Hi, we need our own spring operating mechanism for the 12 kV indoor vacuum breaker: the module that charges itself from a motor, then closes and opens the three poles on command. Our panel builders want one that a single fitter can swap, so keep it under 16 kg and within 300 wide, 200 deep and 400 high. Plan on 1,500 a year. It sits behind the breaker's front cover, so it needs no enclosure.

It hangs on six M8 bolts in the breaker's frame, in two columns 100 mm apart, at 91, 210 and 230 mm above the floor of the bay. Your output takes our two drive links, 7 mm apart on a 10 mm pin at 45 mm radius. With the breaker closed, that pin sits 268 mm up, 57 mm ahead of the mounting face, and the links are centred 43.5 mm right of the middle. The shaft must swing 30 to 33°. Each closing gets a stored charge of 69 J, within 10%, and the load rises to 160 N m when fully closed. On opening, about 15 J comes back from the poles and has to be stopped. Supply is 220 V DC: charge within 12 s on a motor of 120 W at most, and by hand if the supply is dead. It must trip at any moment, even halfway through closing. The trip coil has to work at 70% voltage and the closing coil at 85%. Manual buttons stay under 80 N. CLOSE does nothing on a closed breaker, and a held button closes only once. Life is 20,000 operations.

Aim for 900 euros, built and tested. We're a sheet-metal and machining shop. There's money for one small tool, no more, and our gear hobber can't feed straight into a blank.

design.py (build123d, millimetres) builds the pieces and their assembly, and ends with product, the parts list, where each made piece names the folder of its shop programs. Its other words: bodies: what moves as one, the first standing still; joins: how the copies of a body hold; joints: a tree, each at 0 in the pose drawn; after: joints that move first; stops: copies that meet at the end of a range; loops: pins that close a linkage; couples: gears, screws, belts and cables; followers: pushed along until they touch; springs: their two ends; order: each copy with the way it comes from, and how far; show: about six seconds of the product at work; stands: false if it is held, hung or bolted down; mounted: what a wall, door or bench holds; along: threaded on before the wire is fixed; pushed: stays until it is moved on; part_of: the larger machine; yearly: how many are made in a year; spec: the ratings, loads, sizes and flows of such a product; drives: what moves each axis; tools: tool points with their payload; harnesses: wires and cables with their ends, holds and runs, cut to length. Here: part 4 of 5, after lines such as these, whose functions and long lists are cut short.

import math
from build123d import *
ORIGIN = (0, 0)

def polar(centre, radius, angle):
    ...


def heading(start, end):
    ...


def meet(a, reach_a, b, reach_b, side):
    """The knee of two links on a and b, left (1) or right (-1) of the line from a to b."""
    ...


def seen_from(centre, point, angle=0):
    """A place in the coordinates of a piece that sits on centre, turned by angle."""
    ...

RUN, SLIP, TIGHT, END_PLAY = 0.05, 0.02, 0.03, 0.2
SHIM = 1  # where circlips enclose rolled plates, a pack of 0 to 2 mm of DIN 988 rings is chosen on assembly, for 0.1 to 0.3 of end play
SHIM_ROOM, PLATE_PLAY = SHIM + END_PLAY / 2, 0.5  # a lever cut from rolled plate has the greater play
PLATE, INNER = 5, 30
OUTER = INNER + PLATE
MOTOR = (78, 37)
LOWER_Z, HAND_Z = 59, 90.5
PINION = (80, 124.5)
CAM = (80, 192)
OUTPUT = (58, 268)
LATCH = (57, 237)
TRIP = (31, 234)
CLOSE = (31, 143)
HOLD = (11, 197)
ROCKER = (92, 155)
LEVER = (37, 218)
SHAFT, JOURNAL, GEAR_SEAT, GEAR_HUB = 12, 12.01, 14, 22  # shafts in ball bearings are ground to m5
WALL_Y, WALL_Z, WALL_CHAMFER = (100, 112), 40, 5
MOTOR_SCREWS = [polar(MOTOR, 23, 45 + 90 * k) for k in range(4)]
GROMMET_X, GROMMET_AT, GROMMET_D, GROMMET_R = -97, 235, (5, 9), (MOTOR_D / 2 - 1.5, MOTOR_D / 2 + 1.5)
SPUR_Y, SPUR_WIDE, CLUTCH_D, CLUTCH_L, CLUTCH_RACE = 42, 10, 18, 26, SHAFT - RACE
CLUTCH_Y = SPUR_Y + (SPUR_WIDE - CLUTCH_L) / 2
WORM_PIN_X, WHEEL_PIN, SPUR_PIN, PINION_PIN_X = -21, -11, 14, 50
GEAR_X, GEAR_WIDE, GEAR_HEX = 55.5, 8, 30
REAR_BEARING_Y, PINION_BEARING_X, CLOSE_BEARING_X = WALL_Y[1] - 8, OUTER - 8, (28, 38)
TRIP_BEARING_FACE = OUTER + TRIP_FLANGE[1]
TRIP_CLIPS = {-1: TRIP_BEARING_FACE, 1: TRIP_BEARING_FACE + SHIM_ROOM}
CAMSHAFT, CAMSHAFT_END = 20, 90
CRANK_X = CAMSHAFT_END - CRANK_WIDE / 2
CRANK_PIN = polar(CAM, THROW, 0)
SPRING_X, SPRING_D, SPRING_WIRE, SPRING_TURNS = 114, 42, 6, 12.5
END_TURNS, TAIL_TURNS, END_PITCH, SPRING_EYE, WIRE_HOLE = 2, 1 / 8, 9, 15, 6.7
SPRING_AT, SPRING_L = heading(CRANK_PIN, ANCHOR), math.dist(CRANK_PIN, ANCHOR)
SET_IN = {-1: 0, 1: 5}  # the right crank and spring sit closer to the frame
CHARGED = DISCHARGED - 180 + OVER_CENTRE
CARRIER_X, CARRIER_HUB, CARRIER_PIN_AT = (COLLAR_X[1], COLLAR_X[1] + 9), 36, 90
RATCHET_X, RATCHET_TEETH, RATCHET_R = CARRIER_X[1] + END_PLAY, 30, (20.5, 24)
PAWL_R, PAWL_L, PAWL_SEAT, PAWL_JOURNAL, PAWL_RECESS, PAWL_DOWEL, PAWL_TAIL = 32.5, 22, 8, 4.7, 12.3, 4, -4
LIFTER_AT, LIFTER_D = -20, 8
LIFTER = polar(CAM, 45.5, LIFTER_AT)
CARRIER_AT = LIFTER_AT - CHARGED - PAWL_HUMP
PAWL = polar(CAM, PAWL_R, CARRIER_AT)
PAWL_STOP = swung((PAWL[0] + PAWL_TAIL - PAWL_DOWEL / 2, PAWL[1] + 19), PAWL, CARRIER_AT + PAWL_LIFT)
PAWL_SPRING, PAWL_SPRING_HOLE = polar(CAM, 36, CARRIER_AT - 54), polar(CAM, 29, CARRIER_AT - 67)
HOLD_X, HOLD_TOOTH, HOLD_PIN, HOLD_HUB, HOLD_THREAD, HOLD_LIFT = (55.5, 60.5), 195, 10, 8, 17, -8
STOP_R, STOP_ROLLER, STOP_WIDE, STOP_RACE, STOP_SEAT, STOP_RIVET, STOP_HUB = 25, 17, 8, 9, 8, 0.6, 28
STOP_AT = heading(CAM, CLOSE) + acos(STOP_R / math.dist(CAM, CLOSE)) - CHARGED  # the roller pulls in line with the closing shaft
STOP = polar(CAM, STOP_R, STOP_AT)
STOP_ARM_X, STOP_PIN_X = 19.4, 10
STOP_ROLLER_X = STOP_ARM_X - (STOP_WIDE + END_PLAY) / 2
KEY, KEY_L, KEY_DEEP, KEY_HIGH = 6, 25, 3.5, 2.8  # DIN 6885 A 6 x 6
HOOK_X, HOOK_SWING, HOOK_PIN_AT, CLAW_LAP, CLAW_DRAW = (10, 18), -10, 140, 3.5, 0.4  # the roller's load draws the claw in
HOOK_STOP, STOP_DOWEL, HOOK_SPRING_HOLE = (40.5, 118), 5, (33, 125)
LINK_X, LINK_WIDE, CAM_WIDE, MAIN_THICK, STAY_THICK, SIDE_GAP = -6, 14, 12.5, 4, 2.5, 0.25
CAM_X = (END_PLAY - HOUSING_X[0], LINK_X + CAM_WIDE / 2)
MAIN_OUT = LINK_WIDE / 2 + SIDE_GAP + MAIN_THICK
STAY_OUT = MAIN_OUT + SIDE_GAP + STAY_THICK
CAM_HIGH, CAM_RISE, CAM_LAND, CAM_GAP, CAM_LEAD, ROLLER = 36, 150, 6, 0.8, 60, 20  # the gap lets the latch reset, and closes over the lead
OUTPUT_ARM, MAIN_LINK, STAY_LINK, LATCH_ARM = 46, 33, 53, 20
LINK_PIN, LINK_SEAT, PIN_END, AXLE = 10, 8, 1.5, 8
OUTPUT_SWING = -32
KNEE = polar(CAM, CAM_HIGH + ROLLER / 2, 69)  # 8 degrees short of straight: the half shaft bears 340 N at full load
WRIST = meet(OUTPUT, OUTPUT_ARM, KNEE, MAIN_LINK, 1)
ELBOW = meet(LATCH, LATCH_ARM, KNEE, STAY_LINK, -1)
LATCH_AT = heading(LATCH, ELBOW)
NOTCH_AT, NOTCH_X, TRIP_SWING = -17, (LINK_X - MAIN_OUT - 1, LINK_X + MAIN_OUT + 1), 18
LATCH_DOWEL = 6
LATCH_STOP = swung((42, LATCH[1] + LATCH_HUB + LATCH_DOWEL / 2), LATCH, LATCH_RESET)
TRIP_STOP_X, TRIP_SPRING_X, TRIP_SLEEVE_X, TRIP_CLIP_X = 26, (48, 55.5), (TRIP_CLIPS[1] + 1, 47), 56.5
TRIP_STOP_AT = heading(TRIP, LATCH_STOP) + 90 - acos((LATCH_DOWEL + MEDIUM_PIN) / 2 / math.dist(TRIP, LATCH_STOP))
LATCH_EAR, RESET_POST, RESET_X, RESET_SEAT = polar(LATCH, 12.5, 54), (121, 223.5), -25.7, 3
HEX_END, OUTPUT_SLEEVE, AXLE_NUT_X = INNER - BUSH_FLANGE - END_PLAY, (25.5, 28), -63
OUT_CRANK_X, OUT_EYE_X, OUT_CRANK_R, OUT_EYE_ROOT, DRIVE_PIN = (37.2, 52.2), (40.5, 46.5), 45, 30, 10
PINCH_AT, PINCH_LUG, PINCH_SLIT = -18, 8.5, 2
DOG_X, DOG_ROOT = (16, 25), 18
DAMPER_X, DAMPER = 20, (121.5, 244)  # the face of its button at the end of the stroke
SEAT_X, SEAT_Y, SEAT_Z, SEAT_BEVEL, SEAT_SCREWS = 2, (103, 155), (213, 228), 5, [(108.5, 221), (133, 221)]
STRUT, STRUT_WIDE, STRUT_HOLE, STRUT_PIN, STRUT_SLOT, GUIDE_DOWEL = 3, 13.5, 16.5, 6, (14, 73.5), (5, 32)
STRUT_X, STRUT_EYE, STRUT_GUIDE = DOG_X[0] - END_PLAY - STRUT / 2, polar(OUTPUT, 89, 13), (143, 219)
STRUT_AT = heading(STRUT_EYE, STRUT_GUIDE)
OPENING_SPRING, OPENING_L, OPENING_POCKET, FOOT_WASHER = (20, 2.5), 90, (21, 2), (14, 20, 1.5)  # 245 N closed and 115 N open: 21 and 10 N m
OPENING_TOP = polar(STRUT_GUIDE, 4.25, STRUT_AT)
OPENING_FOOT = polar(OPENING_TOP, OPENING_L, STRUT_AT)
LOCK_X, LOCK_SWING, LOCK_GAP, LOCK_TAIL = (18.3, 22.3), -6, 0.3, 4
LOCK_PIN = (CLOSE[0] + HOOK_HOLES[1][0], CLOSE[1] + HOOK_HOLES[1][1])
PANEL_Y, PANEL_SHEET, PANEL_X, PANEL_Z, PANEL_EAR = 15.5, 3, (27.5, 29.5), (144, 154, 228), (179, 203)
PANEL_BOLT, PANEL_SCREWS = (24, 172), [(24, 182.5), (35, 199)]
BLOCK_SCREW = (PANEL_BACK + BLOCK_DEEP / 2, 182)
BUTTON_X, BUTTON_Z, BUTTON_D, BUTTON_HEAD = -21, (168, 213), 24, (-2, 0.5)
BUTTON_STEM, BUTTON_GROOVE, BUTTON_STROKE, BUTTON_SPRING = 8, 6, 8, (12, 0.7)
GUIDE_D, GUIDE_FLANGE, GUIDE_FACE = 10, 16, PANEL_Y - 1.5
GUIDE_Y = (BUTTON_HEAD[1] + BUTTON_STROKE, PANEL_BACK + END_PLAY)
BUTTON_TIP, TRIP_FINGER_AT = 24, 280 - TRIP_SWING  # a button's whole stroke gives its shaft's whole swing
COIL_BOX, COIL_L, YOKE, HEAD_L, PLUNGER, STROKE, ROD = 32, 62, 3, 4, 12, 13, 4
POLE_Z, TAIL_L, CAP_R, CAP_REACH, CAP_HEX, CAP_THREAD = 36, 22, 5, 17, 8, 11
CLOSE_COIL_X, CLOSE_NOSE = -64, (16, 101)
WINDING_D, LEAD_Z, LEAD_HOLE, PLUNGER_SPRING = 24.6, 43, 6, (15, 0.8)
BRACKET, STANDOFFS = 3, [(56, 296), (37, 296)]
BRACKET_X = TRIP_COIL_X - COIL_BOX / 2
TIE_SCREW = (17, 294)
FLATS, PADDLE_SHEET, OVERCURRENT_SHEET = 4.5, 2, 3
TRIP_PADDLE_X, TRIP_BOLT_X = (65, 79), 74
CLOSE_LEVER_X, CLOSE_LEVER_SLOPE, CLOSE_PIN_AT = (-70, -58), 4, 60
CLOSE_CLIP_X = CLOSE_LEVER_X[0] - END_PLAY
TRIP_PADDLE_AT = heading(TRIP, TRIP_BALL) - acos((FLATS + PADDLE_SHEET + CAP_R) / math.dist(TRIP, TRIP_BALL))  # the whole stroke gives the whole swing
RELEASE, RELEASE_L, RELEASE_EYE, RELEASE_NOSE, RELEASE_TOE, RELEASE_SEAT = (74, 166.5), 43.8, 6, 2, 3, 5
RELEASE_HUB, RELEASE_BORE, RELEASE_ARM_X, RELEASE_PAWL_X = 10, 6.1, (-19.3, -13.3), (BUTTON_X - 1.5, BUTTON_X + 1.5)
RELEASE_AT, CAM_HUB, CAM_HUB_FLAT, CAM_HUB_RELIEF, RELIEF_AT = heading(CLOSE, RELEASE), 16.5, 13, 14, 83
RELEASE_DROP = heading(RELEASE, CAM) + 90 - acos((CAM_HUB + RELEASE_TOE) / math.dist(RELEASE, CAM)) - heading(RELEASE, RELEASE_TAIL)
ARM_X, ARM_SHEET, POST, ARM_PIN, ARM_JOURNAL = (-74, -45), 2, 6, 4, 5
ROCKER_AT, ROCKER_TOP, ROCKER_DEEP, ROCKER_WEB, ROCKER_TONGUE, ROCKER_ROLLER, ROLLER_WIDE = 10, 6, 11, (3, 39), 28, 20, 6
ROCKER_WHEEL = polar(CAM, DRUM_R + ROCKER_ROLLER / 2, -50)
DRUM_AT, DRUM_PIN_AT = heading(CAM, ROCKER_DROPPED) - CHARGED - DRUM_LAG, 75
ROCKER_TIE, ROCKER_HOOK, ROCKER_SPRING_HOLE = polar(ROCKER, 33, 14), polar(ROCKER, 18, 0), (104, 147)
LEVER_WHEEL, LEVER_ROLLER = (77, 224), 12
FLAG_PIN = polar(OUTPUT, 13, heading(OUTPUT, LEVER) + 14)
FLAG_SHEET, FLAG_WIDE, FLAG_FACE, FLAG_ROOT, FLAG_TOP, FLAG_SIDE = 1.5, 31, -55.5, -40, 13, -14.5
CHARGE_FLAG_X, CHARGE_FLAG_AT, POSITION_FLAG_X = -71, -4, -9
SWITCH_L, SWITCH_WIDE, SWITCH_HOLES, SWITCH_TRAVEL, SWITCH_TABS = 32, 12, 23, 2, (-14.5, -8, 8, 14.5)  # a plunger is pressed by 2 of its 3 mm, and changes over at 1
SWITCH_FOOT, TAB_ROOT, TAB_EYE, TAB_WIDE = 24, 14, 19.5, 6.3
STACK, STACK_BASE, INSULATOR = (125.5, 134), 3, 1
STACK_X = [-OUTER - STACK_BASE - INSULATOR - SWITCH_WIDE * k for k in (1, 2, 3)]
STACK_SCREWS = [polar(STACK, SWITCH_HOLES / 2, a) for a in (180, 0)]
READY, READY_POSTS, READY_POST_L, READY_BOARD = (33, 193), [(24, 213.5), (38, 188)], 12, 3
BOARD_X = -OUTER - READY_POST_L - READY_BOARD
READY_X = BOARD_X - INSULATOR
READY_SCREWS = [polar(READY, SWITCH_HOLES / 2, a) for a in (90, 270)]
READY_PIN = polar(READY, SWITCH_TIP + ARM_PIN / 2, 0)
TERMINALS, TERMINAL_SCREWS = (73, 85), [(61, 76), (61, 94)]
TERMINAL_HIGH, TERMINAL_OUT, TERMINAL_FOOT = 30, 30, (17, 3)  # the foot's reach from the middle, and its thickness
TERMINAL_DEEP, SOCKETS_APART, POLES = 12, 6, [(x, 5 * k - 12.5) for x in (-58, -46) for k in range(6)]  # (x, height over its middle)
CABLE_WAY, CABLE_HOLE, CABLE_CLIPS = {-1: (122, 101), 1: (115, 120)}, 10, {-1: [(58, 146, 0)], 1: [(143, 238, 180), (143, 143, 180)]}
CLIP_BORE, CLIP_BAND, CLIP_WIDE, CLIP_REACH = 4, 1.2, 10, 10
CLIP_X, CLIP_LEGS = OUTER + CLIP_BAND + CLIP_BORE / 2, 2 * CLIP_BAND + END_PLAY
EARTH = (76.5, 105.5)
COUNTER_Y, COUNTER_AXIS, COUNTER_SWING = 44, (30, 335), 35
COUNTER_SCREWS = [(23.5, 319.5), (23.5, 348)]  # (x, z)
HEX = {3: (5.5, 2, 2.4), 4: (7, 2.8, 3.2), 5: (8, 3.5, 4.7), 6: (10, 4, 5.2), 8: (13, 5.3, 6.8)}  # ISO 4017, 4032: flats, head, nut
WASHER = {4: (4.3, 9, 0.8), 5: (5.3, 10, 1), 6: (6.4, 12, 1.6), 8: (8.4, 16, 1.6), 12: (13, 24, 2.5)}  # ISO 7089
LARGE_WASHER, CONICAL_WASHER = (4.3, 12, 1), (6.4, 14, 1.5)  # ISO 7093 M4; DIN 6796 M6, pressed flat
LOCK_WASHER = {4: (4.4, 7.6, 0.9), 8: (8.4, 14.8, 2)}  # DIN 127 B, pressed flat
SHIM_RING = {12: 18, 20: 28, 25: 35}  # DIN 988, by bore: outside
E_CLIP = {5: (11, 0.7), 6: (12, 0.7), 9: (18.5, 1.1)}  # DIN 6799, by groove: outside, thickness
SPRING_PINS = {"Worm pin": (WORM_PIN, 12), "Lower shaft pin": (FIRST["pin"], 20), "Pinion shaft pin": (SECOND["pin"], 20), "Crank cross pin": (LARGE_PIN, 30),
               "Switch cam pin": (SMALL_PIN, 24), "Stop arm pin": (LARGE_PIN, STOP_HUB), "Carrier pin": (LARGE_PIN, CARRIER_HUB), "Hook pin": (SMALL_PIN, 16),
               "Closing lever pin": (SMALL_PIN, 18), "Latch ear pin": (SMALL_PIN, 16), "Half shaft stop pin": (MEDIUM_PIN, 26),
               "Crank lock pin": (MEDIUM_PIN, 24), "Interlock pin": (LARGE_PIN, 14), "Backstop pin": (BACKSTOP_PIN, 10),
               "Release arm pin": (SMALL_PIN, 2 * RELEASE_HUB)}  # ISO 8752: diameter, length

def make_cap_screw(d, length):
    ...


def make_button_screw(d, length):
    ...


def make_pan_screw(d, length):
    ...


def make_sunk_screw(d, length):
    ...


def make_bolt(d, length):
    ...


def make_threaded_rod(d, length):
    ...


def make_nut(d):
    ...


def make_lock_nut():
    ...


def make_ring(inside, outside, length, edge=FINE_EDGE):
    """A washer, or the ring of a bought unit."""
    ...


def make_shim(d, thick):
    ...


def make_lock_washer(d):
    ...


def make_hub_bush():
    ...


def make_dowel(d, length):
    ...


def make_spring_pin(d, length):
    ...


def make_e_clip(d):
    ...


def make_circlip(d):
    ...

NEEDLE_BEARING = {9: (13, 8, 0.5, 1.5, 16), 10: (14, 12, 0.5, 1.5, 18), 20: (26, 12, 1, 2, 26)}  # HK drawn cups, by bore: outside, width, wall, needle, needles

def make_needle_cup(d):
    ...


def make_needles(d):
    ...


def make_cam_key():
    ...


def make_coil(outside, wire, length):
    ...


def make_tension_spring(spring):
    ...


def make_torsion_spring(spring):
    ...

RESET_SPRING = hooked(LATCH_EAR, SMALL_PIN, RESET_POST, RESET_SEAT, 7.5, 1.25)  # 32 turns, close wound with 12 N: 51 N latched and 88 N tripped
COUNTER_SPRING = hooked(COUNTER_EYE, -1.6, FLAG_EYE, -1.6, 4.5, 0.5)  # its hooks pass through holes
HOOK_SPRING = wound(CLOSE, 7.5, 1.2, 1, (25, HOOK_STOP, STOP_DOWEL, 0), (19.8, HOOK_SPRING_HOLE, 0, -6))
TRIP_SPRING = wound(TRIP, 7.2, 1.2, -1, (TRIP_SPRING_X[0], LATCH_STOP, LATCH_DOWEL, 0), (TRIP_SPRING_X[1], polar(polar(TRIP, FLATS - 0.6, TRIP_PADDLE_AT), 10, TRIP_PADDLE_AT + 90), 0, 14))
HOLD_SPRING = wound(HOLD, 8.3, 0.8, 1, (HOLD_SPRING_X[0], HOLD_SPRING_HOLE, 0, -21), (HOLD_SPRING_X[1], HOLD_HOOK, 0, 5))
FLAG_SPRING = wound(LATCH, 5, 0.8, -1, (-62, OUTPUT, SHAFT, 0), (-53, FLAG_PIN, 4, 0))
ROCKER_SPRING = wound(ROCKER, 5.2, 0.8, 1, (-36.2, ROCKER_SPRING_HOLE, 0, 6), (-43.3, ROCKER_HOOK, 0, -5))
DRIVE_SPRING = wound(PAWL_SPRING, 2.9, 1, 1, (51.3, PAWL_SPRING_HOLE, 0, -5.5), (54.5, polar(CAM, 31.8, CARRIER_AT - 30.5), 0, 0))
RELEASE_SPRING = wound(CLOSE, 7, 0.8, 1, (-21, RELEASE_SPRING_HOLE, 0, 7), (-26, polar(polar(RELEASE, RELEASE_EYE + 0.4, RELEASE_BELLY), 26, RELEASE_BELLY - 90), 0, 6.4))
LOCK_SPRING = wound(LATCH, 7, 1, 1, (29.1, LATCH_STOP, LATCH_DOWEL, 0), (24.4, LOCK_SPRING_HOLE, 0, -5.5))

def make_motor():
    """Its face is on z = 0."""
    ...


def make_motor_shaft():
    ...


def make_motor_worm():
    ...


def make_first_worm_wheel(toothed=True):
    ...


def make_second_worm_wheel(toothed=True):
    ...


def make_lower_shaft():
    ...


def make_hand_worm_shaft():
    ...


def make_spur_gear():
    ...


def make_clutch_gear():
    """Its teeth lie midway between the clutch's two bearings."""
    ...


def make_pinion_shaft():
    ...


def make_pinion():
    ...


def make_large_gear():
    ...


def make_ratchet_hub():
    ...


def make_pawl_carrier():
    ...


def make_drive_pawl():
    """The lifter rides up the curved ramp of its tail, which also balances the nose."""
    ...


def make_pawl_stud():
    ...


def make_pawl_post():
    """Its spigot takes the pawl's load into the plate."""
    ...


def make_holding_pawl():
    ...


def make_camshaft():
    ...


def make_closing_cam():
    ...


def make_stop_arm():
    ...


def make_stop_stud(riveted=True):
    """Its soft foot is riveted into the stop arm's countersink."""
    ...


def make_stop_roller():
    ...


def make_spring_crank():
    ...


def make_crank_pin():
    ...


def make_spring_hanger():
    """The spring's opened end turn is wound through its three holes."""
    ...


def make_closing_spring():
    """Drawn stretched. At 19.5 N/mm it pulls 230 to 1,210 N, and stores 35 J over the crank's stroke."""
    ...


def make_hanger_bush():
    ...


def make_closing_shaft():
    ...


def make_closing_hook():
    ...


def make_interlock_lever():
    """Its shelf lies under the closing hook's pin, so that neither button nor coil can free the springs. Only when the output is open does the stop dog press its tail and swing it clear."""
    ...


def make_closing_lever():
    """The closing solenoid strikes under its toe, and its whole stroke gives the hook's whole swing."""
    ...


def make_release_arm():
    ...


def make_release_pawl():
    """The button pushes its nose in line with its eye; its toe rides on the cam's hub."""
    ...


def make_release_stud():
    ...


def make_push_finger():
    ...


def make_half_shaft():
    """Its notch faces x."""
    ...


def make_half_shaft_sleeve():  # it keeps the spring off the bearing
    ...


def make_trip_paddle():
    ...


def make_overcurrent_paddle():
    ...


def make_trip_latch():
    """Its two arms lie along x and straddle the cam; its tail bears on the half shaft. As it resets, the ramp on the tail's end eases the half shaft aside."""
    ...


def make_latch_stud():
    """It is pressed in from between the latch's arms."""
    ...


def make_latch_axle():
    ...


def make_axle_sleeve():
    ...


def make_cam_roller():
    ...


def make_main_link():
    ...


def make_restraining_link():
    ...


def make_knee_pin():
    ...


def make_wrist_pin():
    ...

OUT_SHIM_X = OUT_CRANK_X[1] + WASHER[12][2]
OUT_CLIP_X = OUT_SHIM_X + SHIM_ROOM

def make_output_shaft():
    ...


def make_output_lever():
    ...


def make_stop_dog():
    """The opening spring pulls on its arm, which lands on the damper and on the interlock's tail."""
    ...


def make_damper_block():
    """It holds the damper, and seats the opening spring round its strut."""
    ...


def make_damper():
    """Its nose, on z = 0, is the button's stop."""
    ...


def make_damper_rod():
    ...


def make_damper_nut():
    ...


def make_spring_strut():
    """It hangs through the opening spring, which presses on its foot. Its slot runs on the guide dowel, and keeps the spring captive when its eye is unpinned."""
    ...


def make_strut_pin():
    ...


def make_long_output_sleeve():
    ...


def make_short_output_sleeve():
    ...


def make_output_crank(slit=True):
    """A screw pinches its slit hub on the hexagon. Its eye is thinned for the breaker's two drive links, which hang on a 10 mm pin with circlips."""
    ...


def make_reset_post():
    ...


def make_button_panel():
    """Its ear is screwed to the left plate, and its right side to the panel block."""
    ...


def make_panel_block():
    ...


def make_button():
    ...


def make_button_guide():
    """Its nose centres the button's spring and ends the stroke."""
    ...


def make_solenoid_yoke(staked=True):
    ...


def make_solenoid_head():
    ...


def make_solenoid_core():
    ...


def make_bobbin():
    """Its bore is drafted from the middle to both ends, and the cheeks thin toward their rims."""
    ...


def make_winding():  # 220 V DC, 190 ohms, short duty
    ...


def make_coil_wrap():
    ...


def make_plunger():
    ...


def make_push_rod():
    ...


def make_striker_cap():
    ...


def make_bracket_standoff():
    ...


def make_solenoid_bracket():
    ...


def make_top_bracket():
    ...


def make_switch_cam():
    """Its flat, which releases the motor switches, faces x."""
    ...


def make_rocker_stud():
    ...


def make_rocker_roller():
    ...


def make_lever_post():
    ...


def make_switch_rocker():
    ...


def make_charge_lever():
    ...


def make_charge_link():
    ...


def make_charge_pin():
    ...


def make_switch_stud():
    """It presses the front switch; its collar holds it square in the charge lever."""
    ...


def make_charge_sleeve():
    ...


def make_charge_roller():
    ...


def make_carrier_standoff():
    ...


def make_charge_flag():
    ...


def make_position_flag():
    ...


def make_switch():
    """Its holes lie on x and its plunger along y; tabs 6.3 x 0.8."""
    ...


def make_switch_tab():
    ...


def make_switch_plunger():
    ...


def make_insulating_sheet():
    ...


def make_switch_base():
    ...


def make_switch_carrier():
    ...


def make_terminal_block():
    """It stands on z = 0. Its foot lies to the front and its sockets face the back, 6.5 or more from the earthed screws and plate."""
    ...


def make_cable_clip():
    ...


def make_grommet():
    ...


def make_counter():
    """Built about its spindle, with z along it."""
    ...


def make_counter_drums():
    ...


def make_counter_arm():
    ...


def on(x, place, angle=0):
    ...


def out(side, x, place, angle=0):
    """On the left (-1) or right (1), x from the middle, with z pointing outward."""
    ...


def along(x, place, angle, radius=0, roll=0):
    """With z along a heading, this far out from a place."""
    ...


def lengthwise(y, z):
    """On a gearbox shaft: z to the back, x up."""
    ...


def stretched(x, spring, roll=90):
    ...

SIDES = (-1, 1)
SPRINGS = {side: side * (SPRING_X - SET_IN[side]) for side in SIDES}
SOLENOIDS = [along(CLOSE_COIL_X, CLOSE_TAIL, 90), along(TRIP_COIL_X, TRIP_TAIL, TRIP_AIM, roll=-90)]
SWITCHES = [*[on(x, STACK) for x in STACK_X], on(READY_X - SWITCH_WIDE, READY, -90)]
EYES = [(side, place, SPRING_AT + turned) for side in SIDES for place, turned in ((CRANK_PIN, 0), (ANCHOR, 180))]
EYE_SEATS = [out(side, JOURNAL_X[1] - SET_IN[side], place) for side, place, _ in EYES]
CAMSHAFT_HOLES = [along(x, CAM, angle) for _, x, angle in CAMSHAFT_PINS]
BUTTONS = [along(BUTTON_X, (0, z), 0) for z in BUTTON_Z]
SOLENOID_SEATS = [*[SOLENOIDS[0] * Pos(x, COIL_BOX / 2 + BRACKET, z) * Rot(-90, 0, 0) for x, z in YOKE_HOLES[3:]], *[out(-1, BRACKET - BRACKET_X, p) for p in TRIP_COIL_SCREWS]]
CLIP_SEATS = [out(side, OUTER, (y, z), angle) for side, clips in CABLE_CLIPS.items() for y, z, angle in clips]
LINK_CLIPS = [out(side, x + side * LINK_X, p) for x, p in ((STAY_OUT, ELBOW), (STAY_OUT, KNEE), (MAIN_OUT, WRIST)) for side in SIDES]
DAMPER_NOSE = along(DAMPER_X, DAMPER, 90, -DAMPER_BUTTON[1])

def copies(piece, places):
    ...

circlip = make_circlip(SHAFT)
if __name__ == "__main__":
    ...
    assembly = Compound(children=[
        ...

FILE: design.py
        on(-INNER, EARTH) * make_cap_screw(5, 25),  # Earth stud-1
        *copies(make_nut(5), [out(-1, x, EARTH) for x in (OUTER, OUTER + HEX[5][2] + 2 * WASHER[5][2])]),  # Earth nut
        *copies(make_ring(*WASHER[5], 0), [out(-1, OUTER + HEX[5][2] + k * WASHER[5][2], EARTH) for k in (0, 1)]),  # Earth washer

        on(-OUTER, MOTOR) * make_motor(),  # Motor-1
        along(GROMMET_X, MOTOR, GROMMET_AT, GROMMET_R[0]) * make_ring(*GROMMET_D, GROMMET_R[1] - GROMMET_R[0], 0.6),  # Motor grommet-1
        on(0, MOTOR, 90) * make_motor_shaft(),  # Motor shaft-1
        *copies(make_bolt(4, 12), [on(-INNER, p) for p in MOTOR_SCREWS]),  # Motor screw
        on(0, MOTOR, 90) * make_motor_worm(),  # Motor worm-1
        along(WORM_PIN_X, MOTOR, 90) * make_spring_pin(*SPRING_PINS["Worm pin"]),  # Worm pin-1
        lengthwise(0, LOWER_Z) * make_lower_shaft(),  # Lower shaft-1
        lengthwise(MOTOR[0], LOWER_Z) * make_first_worm_wheel(),  # First worm wheel-1
        lengthwise(SPUR_Y, LOWER_Z) * make_spur_gear(),  # Spur gear-1
        *copies(make_spring_pin(*SPRING_PINS["Lower shaft pin"]), [on(0, (y, LOWER_Z)) for y in (MOTOR[0] + WHEEL_PIN, SPUR_Y + SPUR_PIN)]),  # Lower shaft pin
        lengthwise(0, HAND_Z) * make_hand_worm_shaft(),  # Hand worm shaft-1
        lengthwise(SPUR_Y, HAND_Z) * make_clutch_gear(),  # Clutch gear-1
        lengthwise(CLUTCH_Y, HAND_Z) * make_ring(SHAFT, CLUTCH_D, CLUTCH_L),  # Roller clutch-1
        *copies(circlip, [lengthwise(WALL_Y[1], LOWER_Z), lengthwise(WALL_Y[1], HAND_Z), lengthwise(CLUTCH_Y - 1, HAND_Z)]),  # Gearbox circlip
        on(0, PINION) * make_pinion_shaft(),  # Pinion shaft-1
        on(0, PINION) * make_second_worm_wheel(),  # Second worm wheel-1
        on(0, PINION, 90) * make_pinion(),  # Pinion-1
        *copies(make_spring_pin(*SPRING_PINS["Pinion shaft pin"]), [along(x, PINION, 90) for x in (WHEEL_PIN, PINION_PIN_X)]),  # Pinion shaft pin
        on(GEAR_X, CAM) * make_large_gear(),  # Large gear-1
        on(0, CAM) * make_ratchet_hub(),  # Ratchet hub-1
        on(RATCHET_X, CAM) * make_hub_bush(),  # Hub bush-1
        on(GEAR_X + GEAR_WIDE, CAM) * make_circlip(GEAR_HEX),  # Hub circlip-1
        on(0, CAM, CARRIER_AT) * make_pawl_carrier(),  # Pawl carrier-1
        on(0, PAWL, CARRIER_AT) * make_drive_pawl(),  # Drive pawl-1
        on(CARRIER_X[1], PAWL) * make_pawl_stud(),  # Pawl stud-1
        *copies(make_dowel(PAWL_DOWEL, 14), [on(CARRIER_X[0] + 0.6, p) for p in (PAWL_SPRING, PAWL_STOP)]),  # Carrier dowel
        on(0, PAWL_SPRING) * make_torsion_spring(DRIVE_SPRING),  # Drive pawl spring-1
        on(INNER, LIFTER) * make_dowel(LIFTER_D, 24),  # Lifter dowel-1
        on(0, HOLD) * make_pawl_post(),  # Pawl post-1
        out(-1, -INNER, HOLD) * make_ring(*CONICAL_WASHER, 0),  # Post washer-1
        out(-1, CONICAL_WASHER[2] - INNER, HOLD) * make_cap_screw(6, 16),  # Post screw-1
        on(0, HOLD) * make_holding_pawl(),  # Holding pawl-1
        on(0, HOLD) * make_torsion_spring(HOLD_SPRING),  # Holding pawl spring-1
        on(HOLD_X[1] + PLATE_PLAY, HOLD) * make_circlip(HOLD_PIN),  # Pawl circlip-1

        on(0, CAM) * make_camshaft(),  # Camshaft-1
        on(LINK_X, CAM) * make_closing_cam(),  # Closing cam-1
        along(sum(CAM_X) / 2, CAM, 0, CAMSHAFT / 2 - KEY_DEEP) * make_cam_key(),  # Cam key-1

        on(0, CAM, STOP_AT) * make_stop_arm(),  # Stop arm-1
        out(-1, -STOP_ARM_X, STOP) * make_stop_stud(),  # Stop stud-1
        on(STOP_ROLLER_X - STOP_WIDE / 2, STOP) * make_stop_roller(),  # Stop roller-1
        on(STOP_ROLLER_X, STOP) * make_needle_cup(STOP_RACE),  # Stop roller cup-1
        on(STOP_ROLLER_X, STOP) * make_needles(STOP_RACE),  # Stop roller needles-1
        *copies(make_spring_crank(), [on(side * (CRANK_X - SET_IN[side]), CAM) for side in SIDES]),  # Spring crank
        *copies(make_crank_pin(), [out(side, -SET_IN[side], CRANK_PIN) for side in SIDES]),  # Crank pin
        *copies(make_spring_pin(*SPRING_PINS["Crank cross pin"]), CAMSHAFT_HOLES[:2]),  # Crank cross pin
        *copies(make_spring_pin(*SPRING_PINS["Crank lock pin"]), [along(side * (CRANK_X - SET_IN[side]), CRANK_PIN, 0) for side in SIDES]),  # Crank lock pin
        CAMSHAFT_HOLES[2] * make_spring_pin(*SPRING_PINS["Switch cam pin"]),  # Switch cam pin-1
        CAMSHAFT_HOLES[3] * make_spring_pin(*SPRING_PINS["Stop arm pin"]),  # Stop arm pin-1
        CAMSHAFT_HOLES[4] * make_spring_pin(*SPRING_PINS["Carrier pin"]),  # Carrier pin-1
        *copies(make_closing_spring(), [along(SPRINGS[side], CRANK_PIN, SPRING_AT, roll=225) for side in SIDES]),  # Closing spring
        *copies(make_spring_hanger(), [on(SPRINGS[side], p, a) for side, p, a in EYES]),  # Spring hanger
        *copies(make_hanger_bush(), [out(side, SPRING_X - SET_IN[side], p) for side, p, a in EYES]),  # Hanger bush
        *copies(make_ring(*WASHER[8], 0), EYE_SEATS),  # Hanger washer
        *copies(make_lock_washer(8), [seat * Pos(0, 0, WASHER[8][2]) for seat in EYE_SEATS]),  # Hanger lock washer
        *copies(make_lock_nut(), [seat * Pos(0, 0, WASHER[8][2] + LOCK_WASHER[8][2]) * Rot(0, 0, 30) for seat in EYE_SEATS]),  # Hanger nut

        on(0, CLOSE) * make_closing_shaft(),  # Closing shaft-1
        *copies(circlip, [*[out(side, CLOSE_BEARING_X[1], CLOSE, -90) for side in SIDES], *[out(-1, -x, CLOSE, -90) for x in (CLOSE_CLIP_X, CLOSE_BEARING_X[0])]]),  # Closing circlip
        on(0, CLOSE) * make_closing_hook(),  # Closing hook-1
        along(sum(HOOK_X) / 2, CLOSE, HOOK_PIN_AT) * make_spring_pin(*SPRING_PINS["Hook pin"]),  # Hook pin-1
        on(0, CLOSE) * make_torsion_spring(HOOK_SPRING),  # Hook spring-1
        out(-1, -OUTER, HOOK_STOP) * make_dowel(STOP_DOWEL, 20),  # Hook stop dowel-1
        on(0, CLOSE) * make_closing_lever(),  # Closing lever-1
        along(CLOSE_COIL_X, CLOSE, CLOSE_PIN_AT) * make_spring_pin(*SPRING_PINS["Closing lever pin"]),  # Closing lever pin-1
        on(0, CLOSE, RELEASE_AT) * make_release_arm(),  # Release arm-1
        along(sum(RELEASE_ARM_X) / 2, CLOSE, RELEASE_AT + 90) * make_spring_pin(*SPRING_PINS["Release arm pin"]),  # Release arm pin-1
        on(0, RELEASE, RELEASE_DROP) * make_release_pawl(),  # Release pawl-1
        out(-1, -RELEASE_ARM_X[0], RELEASE) * make_release_stud(),  # Release stud-1
        on(0, CLOSE) * make_torsion_spring(RELEASE_SPRING),  # Release spring-1
        along(BUTTON_X, TRIP, TRIP_FINGER_AT) * make_push_finger(),  # Push finger-1
        on(0, TRIP, NOTCH_AT) * make_half_shaft(),  # Half shaft-1
        on(TRIP_BEARING_FACE, TRIP) * make_shim(SHAFT, SHIM),  # Trip shim-1
        *copies(circlip, [*[out(side, TRIP_CLIPS[side], TRIP, 180) for side in SIDES], on(TRIP_CLIP_X, TRIP, 130)]),  # Trip circlip
        along(TRIP_STOP_X, TRIP, TRIP_STOP_AT, 7.5) * make_spring_pin(*SPRING_PINS["Half shaft stop pin"]),  # Half shaft stop pin-1
        on(TRIP_SLEEVE_X[0], TRIP) * make_half_shaft_sleeve(),  # Half shaft sleeve-1
        on(0, TRIP) * make_torsion_spring(TRIP_SPRING),  # Half shaft spring-1
        on(0, TRIP, TRIP_PADDLE_AT) * make_trip_paddle(),  # Trip paddle-1
        on(0, TRIP, TRIP_PADDLE_AT) * make_overcurrent_paddle(),  # Overcurrent paddle-1
        along(TRIP_BOLT_X, TRIP, TRIP_PADDLE_AT + 180, FLATS) * make_cap_screw(3, 14),  # Paddle screw-1

        on(0, LATCH) * make_latch_axle(),  # Latch axle-1
        on(OUTER, LATCH) * make_ring(*WASHER[6], 0),  # Axle washer-1
        *copies(make_nut(6), [out(-1, -AXLE_NUT_X, LATCH), on(OUTER + WASHER[6][2], LATCH)]),  # Axle nut
        on(-INNER, LATCH) * make_axle_sleeve(),  # Axle sleeve-1
        on(0, LATCH) * make_interlock_lever(),  # Interlock lever-1
        on(LOCK_X[1] + PLATE_PLAY, LATCH, 90) * circlip,  # Interlock circlip-1
        on(0, LATCH) * make_torsion_spring(LOCK_SPRING),  # Interlock spring-1
        on(HOOK_X[0] + SPRING_PINS["Interlock pin"][1] / 2, LOCK_PIN) * make_spring_pin(*SPRING_PINS["Interlock pin"]),  # Interlock pin-1
        on(LINK_X, LATCH, LATCH_AT) * make_trip_latch(),  # Trip latch-1
        *copies(make_latch_stud(), [out(side, side * LINK_X, ELBOW) for side in SIDES]),  # Latch stud
        *copies(make_circlip(LINK_SEAT), LINK_CLIPS),  # Link circlip
        on(LINK_X - MAIN_OUT + MAIN_THICK - 8, LATCH_EAR, 90) * make_spring_pin(*SPRING_PINS["Latch ear pin"]),  # Latch ear pin-1
        on(-OUTER, LATCH_STOP) * make_dowel(LATCH_DOWEL, 90),  # Latch stop dowel-1
        on(0, RESET_POST) * make_reset_post(),  # Reset post-1
        stretched(RESET_X, RESET_SPRING) * make_tension_spring(RESET_SPRING),  # Reset spring-1
        *copies(make_restraining_link(), [on(LINK_X + side * (STAY_OUT - STAY_THICK / 2), ELBOW, heading(ELBOW, KNEE)) for side in SIDES]),  # Restraining link
        *copies(make_main_link(), [on(LINK_X + side * (MAIN_OUT - MAIN_THICK / 2), KNEE, heading(KNEE, WRIST)) for side in SIDES]),  # Main link
        on(LINK_X - LINK_WIDE / 2, KNEE) * make_cam_roller(),  # Cam roller-1
        on(LINK_X, KNEE) * make_needle_cup(LINK_PIN),  # Cam roller cup-1
        on(LINK_X, KNEE) * make_needles(LINK_PIN),  # Cam roller needles-1
        on(LINK_X, KNEE) * make_knee_pin(),  # Knee pin-1
        on(LINK_X, WRIST) * make_wrist_pin(),  # Wrist pin-1
        on(0, OUTPUT) * make_output_shaft(),  # Output shaft-1
        on(LINK_X, OUTPUT) * make_output_lever(),  # Output lever-1
        on(0, OUTPUT) * make_stop_dog(),  # Stop dog-1
        on(-HEX_END, OUTPUT) * make_long_output_sleeve(),  # Long output sleeve-1
        on(POSITION_FLAG_X + FLAG_WIDE, OUTPUT) * make_short_output_sleeve(),  # Short output sleeve-1
        on(0, OUTPUT) * make_output_crank(),  # Output crank-1
        along(sum(OUT_CRANK_X) / 2, (OUTPUT[0] + PINCH_AT, OUTPUT[1] + PINCH_LUG), 90) * make_cap_screw(6, 16),  # Pinch screw-1
        on(OUT_CRANK_X[1], OUTPUT) * make_ring(*WASHER[12], 0),  # Crank washer-1
        on(OUT_SHIM_X, OUTPUT) * make_shim(SHAFT, SHIM),  # Output shim-1
        *copies(circlip, [on(CHARGE_FLAG_X - END_PLAY - 1, OUTPUT, 60), on(OUT_CLIP_X, OUTPUT)]),  # Output circlip
        Location() * make_damper_block(),  # Damper block-1
        *copies(make_button_screw(6, 12), [on(OUTER, p) for p in SEAT_SCREWS]),  # Damper block screw
        on(OUTER - GUIDE_DOWEL[1], STRUT_GUIDE) * make_dowel(*GUIDE_DOWEL),  # Guide dowel-1
        DAMPER_NOSE * make_damper(),  # Damper-1
        DAMPER_NOSE * make_damper_rod(),  # Damper rod-1
        along(DAMPER_X, (DAMPER[0], SEAT_Z[1]), 90, roll=30) * make_damper_nut(),  # Damper nut-1
        on(STRUT_X, STRUT_EYE, STRUT_AT) * make_spring_strut(),  # Spring strut-1
        out(-1, -DOG_X[0], STRUT_EYE) * make_strut_pin(),  # Strut pin-1
        on(DOG_X[1], STRUT_EYE, 180) * make_e_clip(5),  # Strut clip-1
        along(STRUT_X, OPENING_TOP, STRUT_AT) * make_coil(*OPENING_SPRING, OPENING_L),  # Opening spring-1
        along(STRUT_X, OPENING_FOOT, STRUT_AT) * make_ring(*FOOT_WASHER, 0),  # Strut washer-1

        Location() * make_button_panel(),  # Button panel-1
        *copies(make_pan_screw(3, 8), [out(-1, OUTER, p) for p in PANEL_SCREWS]),  # Panel screw
        Location() * make_panel_block(),  # Panel block-1
        on(OUTER, BLOCK_SCREW) * make_cap_screw(4, 12),  # Block screw-1
        along(PANEL_BOLT[0], (PANEL_Y, PANEL_BOLT[1]), 180) * make_ring(*WASHER[4], 0),  # Panel washer-1
        along(PANEL_BOLT[0], (PANEL_Y, PANEL_BOLT[1]), 180, WASHER[4][2]) * make_bolt(4, 10),  # Panel bolt-1
        *copies(make_button_guide(), BUTTONS),  # Button guide
        *copies(make_button(), BUTTONS),  # Button
        *copies(make_coil(*BUTTON_SPRING, GUIDE_FACE - BUTTON_HEAD[1]), [b * Pos(0, 0, BUTTON_HEAD[1]) for b in BUTTONS]),  # Button spring
        *copies(make_e_clip(BUTTON_GROOVE), [b * Pos(0, 0, GUIDE_Y[1]) * Rot(0, 0, 180) for b in BUTTONS]),  # Button clip

        *copies(make_solenoid_yoke(), SOLENOIDS),  # Solenoid yoke
        *copies(make_solenoid_head(), SOLENOIDS),  # Solenoid head
        *copies(make_solenoid_core(), SOLENOIDS),  # Solenoid core
        *copies(make_bobbin(), SOLENOIDS),  # Bobbin
        *copies(make_winding(), SOLENOIDS),  # Winding
        *copies(make_coil_wrap(), SOLENOIDS),  # Coil wrap
        *copies(make_plunger(), SOLENOIDS),  # Plunger
        *copies(make_push_rod(), SOLENOIDS),  # Push rod
        *copies(make_nut(ROD), [s * Pos(0, 0, COIL_L) * Rot(0, 0, 30) for s in SOLENOIDS]),  # Rod nut
        *copies(make_striker_cap(), SOLENOIDS),  # Striker cap
        *copies(make_coil(*PLUNGER_SPRING, TAIL_L), [s * Pos(0, 0, -TAIL_L) for s in SOLENOIDS]),  # Plunger spring
        *copies(make_e_clip(9), [s * Pos(0, 0, -TAIL_L - E_CLIP[9][1]) * Rot(0, 0, 60) for s in SOLENOIDS]),  # Plunger clip
        Location() * make_solenoid_bracket(),  # Solenoid bracket-1
        *copies(make_cap_screw(3, 6), SOLENOID_SEATS),  # Solenoid screw
        Location() * make_top_bracket(),  # Top bracket-1
        *copies(make_bracket_standoff(), [on(OUTER, p) for p in STANDOFFS]),  # Bracket standoff
        *copies(make_sunk_screw(4, 25), [on(BRACKET_X, p) for p in STANDOFFS]),  # Standoff screw
        on(OUTER, TIE_SCREW) * make_cap_screw(5, 6),  # Tie screw-1

        on(0, CAM, DRUM_AT) * make_switch_cam(),  # Switch cam-1
        *copies(make_lever_post(), [on(0, p) for p in (ROCKER, LEVER)]),  # Lever post
        *copies(make_e_clip(5), [out(-1, END_PLAY - ARM_X[0], p, -20) for p in (ROCKER, LEVER)]),  # Lever clip
        on(0, ROCKER, ROCKER_AT) * make_switch_rocker(),  # Switch rocker-1
        on(ARM_X[0] - 1, ROCKER_TIE) * make_dowel(ARM_PIN, 30),  # Rocker tie-1
        out(-1, ARM_SHEET - ARM_X[1], ROCKER_WHEEL) * make_rocker_stud(),  # Rocker stud-1
        on(ARM_X[1] - ARM_SHEET - ROLLER_WIDE - END_PLAY / 2, ROCKER_WHEEL) * make_rocker_roller(),  # Rocker roller-1
        on(0, ROCKER) * make_torsion_spring(ROCKER_SPRING),  # Switch rocker spring-1
        on(-OUTER - STACK_BASE, STACK) * make_switch_base(),  # Switch base-1
        *copies(make_insulating_sheet(), [on(STACK_X[0] + SWITCH_WIDE, STACK), on(STACK_X[-1] - INSULATOR, STACK), on(READY_X, READY, -90)]),  # Insulating sheet
        *copies(make_switch(), SWITCHES),  # Microswitch
        *copies(make_switch_plunger(), [s * Pos(0, 0, SWITCH_WIDE / 2) * Rot(-90, 0, 0) for s in SWITCHES]),  # Microswitch plunger
        *copies(make_switch_tab(), [s * Pos(x, 0, SWITCH_WIDE / 2) for s in SWITCHES for x in SWITCH_TABS]),  # Microswitch tab
        *copies(make_threaded_rod(3, 50), [on(-INNER, p) for p in STACK_SCREWS]),  # Stack stud
        *copies(make_nut(3), [out(-1, INSULATOR - STACK_X[-1], p) for p in STACK_SCREWS]),  # Stack nut
        on(BOARD_X, READY) * make_switch_carrier(),  # Switch carrier-1
        *copies(make_carrier_standoff(), [out(-1, OUTER, p) for p in READY_POSTS]),  # Carrier standoff
        out(-1, -BOARD_X, READY_POSTS[0]) * make_cap_screw(4, 20),  # Upper carrier screw-1
        out(-1, -BOARD_X, READY_POSTS[1]) * make_sunk_screw(4, 20),  # Lower carrier screw-1
        *copies(make_pan_screw(3, 16), [out(-1, SWITCH_WIDE - READY_X, p) for p in READY_SCREWS]),  # Switch screw
        on(ARM_X[1] - ARM_SHEET, LEVER) * make_charge_lever(),  # Charge lever-1
        on(ARM_X[0], LEVER, heading(LEVER, LEVER_WHEEL)) * make_charge_link(),  # Charge link-1
        on(0, LEVER_WHEEL) * make_charge_pin(),  # Charge pin-1
        on(ARM_X[0] + ARM_SHEET, LEVER_WHEEL) * make_charge_sleeve(),  # Charge sleeve-1
        on(ARM_X[1] + 0.1, LEVER_WHEEL) * make_charge_roller(),  # Charge roller-1
        on(ARM_X[1], READY_PIN) * make_switch_stud(),  # Switch stud-1
        on(CHARGE_FLAG_X, OUTPUT, CHARGE_FLAG_AT) * make_charge_flag(),  # Charge flag-1
        on(CHARGE_FLAG_X - 0.5, FLAG_PIN) * make_dowel(ARM_PIN, 32),  # Flag dowel-1
        on(0, LATCH) * make_torsion_spring(FLAG_SPRING),  # Flag spring-1
        on(POSITION_FLAG_X, OUTPUT) * make_position_flag(),  # Position flag-1
        on(-OUTER, TERMINALS) * make_terminal_block(),  # Terminal block-1
        *copies(make_pan_screw(3, 8), [out(-1, OUTER + TERMINAL_FOOT[1], p) for p in TERMINAL_SCREWS]),  # Terminal screw
        *copies(make_grommet(), [out(side, 0, CABLE_WAY[side]) for side in SIDES]),  # Grommet
        *copies(make_cable_clip(), CLIP_SEATS),  # Cable clip
        *copies(make_pan_screw(4, 8), [seat * Pos(CLIP_REACH, 0, CLIP_LEGS) for seat in CLIP_SEATS]),  # Clip screw
        on(0, COUNTER_AXIS) * make_counter(),  # Counter-1
        on(0, COUNTER_AXIS) * make_counter_drums(),  # Counter drums-1
        on(0, COUNTER_AXIS) * make_counter_arm(),  # Counter arm-1
        *copies(make_pan_screw(3, 5), [along(x, (COUNTER_Y - 2, z), 180) for x, z in COUNTER_SCREWS]),  # Counter screw
        stretched(POSITION_FLAG_X + FLAG_SHEET / 2, COUNTER_SPRING, roll=0) * make_tension_spring(COUNTER_SPRING),  # Counter spring-1
    ])


# ---------------------------------------------------------------- Product
def made(material, finish, *names, **words):
    return {name: {"folder": name.lower().replace(" ", "_"), "material": material, "finish": finish, **words} for name in names}


def bought(article, *names, **words):
    return {name: {"bought": article, **words} for name in names}


def needle_bearing(d, cup, needles, grams):
    outside, wide = NEEDLE_BEARING[d][:2]
    article = f"drawn cup needle bearing HK{d:02}{wide:02}, {d} x {outside} x {wide}"
    return {**bought(article, cup, material="case-hardened sheet steel", finish=BRIGHT, grams=round(0.55 * grams, 2)),
            **bought(article, needles, material="bearing steel 100Cr6 needles in a steel cage", finish=BRIGHT, grams=round(0.45 * grams, 2))}


def ball_bearing(size, name, grams):
    return {f"{name} bearing {ring}": {"bought": f"deep groove ball bearing {size}", "material": "bearing steel 100Cr6", "finish": BRIGHT, "grams": round(share * grams, 2)}
            for ring, share in (("outer", 0.7), ("inner", 0.3))}


def shim_ring(d, thick, *names):
    return bought(f"shim ring {d} x {SHIM_RING[d]} x {thick}, steel, DIN 988", *names, material="steel", finish=BRIGHT, grams=round(0.0062 * (SHIM_RING[d] ** 2 - d**2) * thick, 2))


def each(name, *numbers):
    return [f"{name}-{k}" for k in numbers]


def one(*names):
    """Copies by name; a bare name is the piece's first copy."""
    return [name if name[0] == "@" or name[-1].isdigit() else f"{name}-1" for name in names]


def joined(how, piece, *others):
    return [[*one(other, piece), how] for other in others]


def way(angle):
    return [0, *polar(ORIGIN, 1, angle)]


def hinge(name, place, x=0, base="frame", axis=(1, 0, 0), **words):
    return {"name": name, "type": "hinge", "on": base, "moves": name, "at": [x, *place], "axis": list(axis), **words}


def slide(name, x, place, angle, **words):
    return {"name": name, "type": "slide", "on": "frame", "moves": name, "at": [x, *place], "axis": way(angle), **words}


def pulls(name, x, spring, start, end):
    return {"copy": f"{name}-1", "from": [start, [x, *spring["ends"][0]]], "to": [end, [x, *spring["ends"][1]]]}


def twists(name, spring, fixed, moving):
    first, last = ([leg["x"] + leg["hook"], *leg["tip"]] for leg in spring["legs"])
    return {"copy": f"{name}-1", "from": [fixed, first], "to": [moving, last]}


def put(source, travel, *names):
    return {"put": one(*names), "from": list(source), "travel": travel}


def group(name, first, *steps):
    return {"group": name, "steps": [{"put": one(*first)}, *steps]}


def rings(name, *numbers):
    return each(f"{name} bearing outer", *numbers) + each(f"{name} bearing inner", *numbers)


def switch_unit(k):
    return [f"Microswitch-{k}", f"Microswitch plunger-{k}", *each("Microswitch tab", *range(4 * k - 3, 4 * k + 1))]


def plunger_parts(k):
    return [f"{name}-{k}" for name in ("Plunger", "Push rod", "Rod nut", "Striker cap", "Plunger clip")]


def solenoid_steps(k):
    frame = Plane(SOLENOIDS[k - 1])
    nose, tail, clip = frame.z_dir, -frame.z_dir, -Plane(SOLENOIDS[k - 1] * Rot(0, 0, 60)).x_dir
    return [group(f"coil {k}", [f"Bobbin-{k}"], {"put": [f"Winding-{k}"], "in_place": "wound"}, put(nose, 50, f"Coil wrap-{k}")),
            group(f"armature {k}", [f"Plunger-{k}"], put(nose, 15, f"Push rod-{k}")),
            group(f"pole {k}", [f"Solenoid head-{k}"], put(tail, 10, f"Solenoid core-{k}")),
            group(f"solenoid {k}", [f"Solenoid yoke-{k}"], put(nose, 65, f"@coil {k}"), put(nose, 30, f"@pole {k}"), put(tail, 85, f"@armature {k}"), put(nose, 20, f"Rod nut-{k}"),
                  put(nose, 15, f"Striker cap-{k}"), put(tail, 30, f"Plunger spring-{k}"), put(clip, 20, f"Plunger clip-{k}"))]


def spring_steps(k, side):
    eyes = (2 * k - 1, 2 * k)
    hangers = [{**put(way(EYES[j - 1][2] + 180), 2 * END_PITCH, f"Spring hanger-{j}"), "lead": END_PITCH, "at": [SPRINGS[side[0]], *EYES[j - 1][1]]} for j in eyes]
    return [group(f"spring {k}", [f"Closing spring-{k}"], *hangers, put(side, 10, *each("Hanger bush", *eyes))),
            put(side, 25, f"@spring {k}"), *[put(side, 20, *each(name, *eyes)) for name in ("Hanger washer", "Hanger lock washer", "Hanger nut")]]


def tab_end(k, tab):
    """A wire soldered to a tab of the switch stack."""
    return {"on": f"Microswitch tab-{4 * k - 3 + tab}", "by": "solder", "at": [STACK_X[k - 1] + SWITCH_WIDE / 2, STACK[0] + SWITCH_TABS[tab], STACK[1] - SWITCH_FOOT], "out": [0, 0, -1],
            "after": f"Microswitch-{k}"}


def ready_end(tab):
    """A wire soldered in the eye of a tab of the front switch."""
    return {"on": f"Microswitch tab-{13 + tab}", "by": "solder", "at": [READY_X - (SWITCH_WIDE - TAB_WIDE) / 2, READY[0] - TAB_EYE, READY[1] - SWITCH_TABS[tab]], "out": list(RIGHT)}


def terminal_end(side, *poles):
    """Wires in the left (-1) or right (1) sockets of these poles."""
    places = {str(k): [POLES[k - 1][0] + side * SOCKETS_APART / 2, TERMINALS[0] + TERMINAL_DEEP / 2, TERMINALS[1] + POLES[k - 1][1]] for k in poles}
    return {"on": "Terminal block-1", "by": "spring", "at": [sum(values) / len(poles) for values in zip(*places.values())], "out": list(BACK), "row": list(ABOVE), "pins": places}


def coil_end(k):
    plane = Plane(SOLENOIDS[k - 1])
    return {"on": f"Winding-{k}", "by": "lead", "at": list(plane.from_local_coords((WINDING_D / 2, 0, LEAD_Z))), "out": list(plane.x_dir), "row": list(plane.y_dir)}


def clip_hold(k):
    return {"by": f"Cable clip-{k}", "at": list((CLIP_SEATS[k - 1] * Pos(0, 0, CLIP_X - OUTER)).position), "along": list(ABOVE)}


def trip_pose(knee):
    """Latch and output with the roller at this place."""
    return {"trip latch": heading(LATCH, meet(LATCH, LATCH_ARM, knee, STAY_LINK, -1)) - heading(LATCH, ELBOW),
            "output": heading(OUTPUT, meet(OUTPUT, OUTPUT_ARM, knee, MAIN_LINK, 1)) - heading(OUTPUT, WRIST)}


def pressed(release):
    return [{"move": {f"{release} plunger": lead * STROKE, f"{release} button": lag * BUTTON_STROKE}, "seconds": 0.2, "steady": True} for lead, lag in ((0.7, 0.1), (1, 1))]


LEFT, RIGHT, FRONT, BACK, ABOVE = (-1, 0, 0), (1, 0, 0), (0, -1, 0), (0, 1, 0), (0, 0, 1)
ZINC, BRIGHT, BLACK, YELLOW = "zinc steel", "bright steel", "blackened steel", "#b0a440 zinc, yellow passivated"
CAM_LIP = polar(CAM, CAM_HIGH, heading(CAM, KNEE) - CAM_LAND)
SWITCH = "snap-action microswitch 32 x 12, double break 1 NO + 1 NC, 16 A 250 V AC, 2 A 220 V DC, tabs 6.3"
CHARGING_MOTOR = "permanent-magnet DC motor 62 x 85, 220 V 120 W, 2500 rpm, short duty, suppressed with chokes and capacitors"
SPRAG_BEARING = "ball bearing with sprag clutch CSK25P, 25 x 52 x 15, keyed bore, 85 N m"
COUNTER = "five-digit stroke counter with sprung arm"
SHOCK_ABSORBER = "self-compensating hydraulic shock absorber M14 x 1.5, stroke 12.5, 30 J, with integral stop and steel button"
CLIP = dict(material="spring steel", finish="blackened spring steel", flexible=True)
RELEASES = ("closing", "trip")
UNLOCKED = {"interlock": LOCK_SWING}  # only the stop dog of an open breaker swings it clear

TRIPPED = {"trip plunger": STROKE, "camshaft": CHARGED, "output": OUTPUT_SWING}
RELEASED = {**UNLOCKED, "closing plunger": STROKE}
CAM_STEP = 15
CLOSING = {**RELEASED, "camshaft": CHARGED + CAM_STEP, "trip latch": 0}

product = {
    "name": "Spring operating mechanism for a vacuum circuit breaker",
    "yearly": 1500,
    "part_of": "12 kV vacuum circuit breaker",
    "stands": False,
    "mounted": one("Left plate", "Right plate"),
    "pieces": {
        **made("mild steel S235", ZINC, "Left plate", "Right plate", "Gearbox front", "Gearbox wall", "Solenoid head", "Panel block", "Damper block"),
        **made("structural steel S355", ZINC, "Spring hanger", "Spring strut", "Thrust cover"),
        **made("structural steel S355", BLACK, "Interlock lever", "Release arm"),
        **made("steel DC01", ZINC, "Overcurrent paddle", "Button panel", "Solenoid bracket", "Top bracket", "Switch rocker",
               "Switch base", "Switch carrier", "Charge lever", "Charge link", "Charge flag", "Position flag"),
        **made("steel DC01", ZINC, "Solenoid yoke", set=True),
        **made("free-cutting steel 11SMnPb30", ZINC, "Frame spacer", "Axle sleeve", "Long output sleeve", "Short output sleeve", "Reset post", "Button",
               "Button guide", "Solenoid core", "Plunger", "Bracket standoff", "Lever post", "Rocker stud", "Carrier standoff", "Charge pin", "Charge sleeve", "Charge roller",
               "Switch stud", "Half shaft sleeve"),
        **made("steel C45", ZINC, "Pawl post", "Spring crank", "Switch cam", "Closing lever", "Rocker roller"),
        **made("steel C45", YELLOW, "Stop dog"),
        **made("steel C45", BLACK, "Bearing housing", "Backstop housing", "Spur gear", "Clutch gear"),
        **made("alloy steel 42CrMo4", YELLOW, "Large gear"),  # all 42CrMo4 is bought quenched and tempered, 750 MPa at yield
        **made("alloy steel 42CrMo4", BRIGHT, "Motor worm", "Lower shaft", "Pinion shaft", "Pinion", "Holding pawl"),
        **made("alloy steel 42CrMo4", ZINC, "Anchor rod", "Crank pin", "Closing shaft", "Half shaft", "Latch axle", "Output shaft", "Output crank", "Pawl carrier",
               "Trip paddle", "Push finger"),
        **made("alloy steel 42CrMo4", BLACK, "Main link", "Restraining link", "Output lever", "Pawl stud", "Stop arm", "Latch stud", "Strut pin", "Release pawl", "Release stud"),
        **made("case-hardening steel 16MnCr5", BRIGHT, "Camshaft", "Hand worm shaft", "Knee pin", "Wrist pin", "Closing hook"),
        **made("case-hardening steel 16MnCr5", BRIGHT, "Stop stud", set=True),
        **made("case-hardening steel 16MnCr5", BLACK, "Closing cam", "Ratchet hub", "Drive pawl", "Trip latch"),
        **made("bearing steel 100Cr6", BRIGHT, "Cam roller", "Stop roller"),
        **made("bronze CuAl10", "bronze", "First worm wheel", "Second worm wheel"),
        **made("bronze CuSn12", "bronze", "Output bush"),
        **made("bronze CuSn12", "tin", "Hanger bush"),
        **made("brass C360", "brass", "Push rod", "Striker cap"),
        **made("spring steel", "black paint", "Closing spring"),
        **made("spring steel", BLACK, "Opening spring", "Reset spring", "Hook spring", "Half shaft spring", "Holding pawl spring", "Drive pawl spring", "Flag spring", "Interlock spring",
               "Release spring"),
        **made("stainless steel 304", "stainless steel", "Plunger spring", "Counter spring", "Button spring", "Switch rocker spring"),
        **made("aluminium 5052-H32", "aluminium", "Nameplate"),
        **made("PBT-GF30 V0", "white plastic", "Bobbin"),
        **made("copper winding", "copper", "Winding"),
        **made("insulation winding", "white plastic", "Coil wrap"),
        **made("G10 laminate", "#b5ad72 plastic", "Insulating sheet"),
        **bought(CHARGING_MOTOR, "Motor", material="steel", finish=ZINC, grams=1050,
                 threads=[{"male": False, "d": 4, "pitch": 0.7, "from": [*seen_from(MOTOR, p), 0], "to": [*seen_from(MOTOR, p), -8]} for p in MOTOR_SCREWS]),
        **bought(CHARGING_MOTOR, "Motor shaft", material="steel", finish=BRIGHT, grams=50),
        **bought(CHARGING_MOTOR, "Motor grommet", material="rubber", finish="black rubber", grams=0.15),
        **bought(SWITCH, "Microswitch", material="PC", finish="#5550d8 plastic", grams=14),
        **bought(SWITCH, "Microswitch plunger", material="PBT", finish="black plastic", grams=0.3),
        **bought(SWITCH, "Microswitch tab", material="brass", finish="tin", grams=0.4),
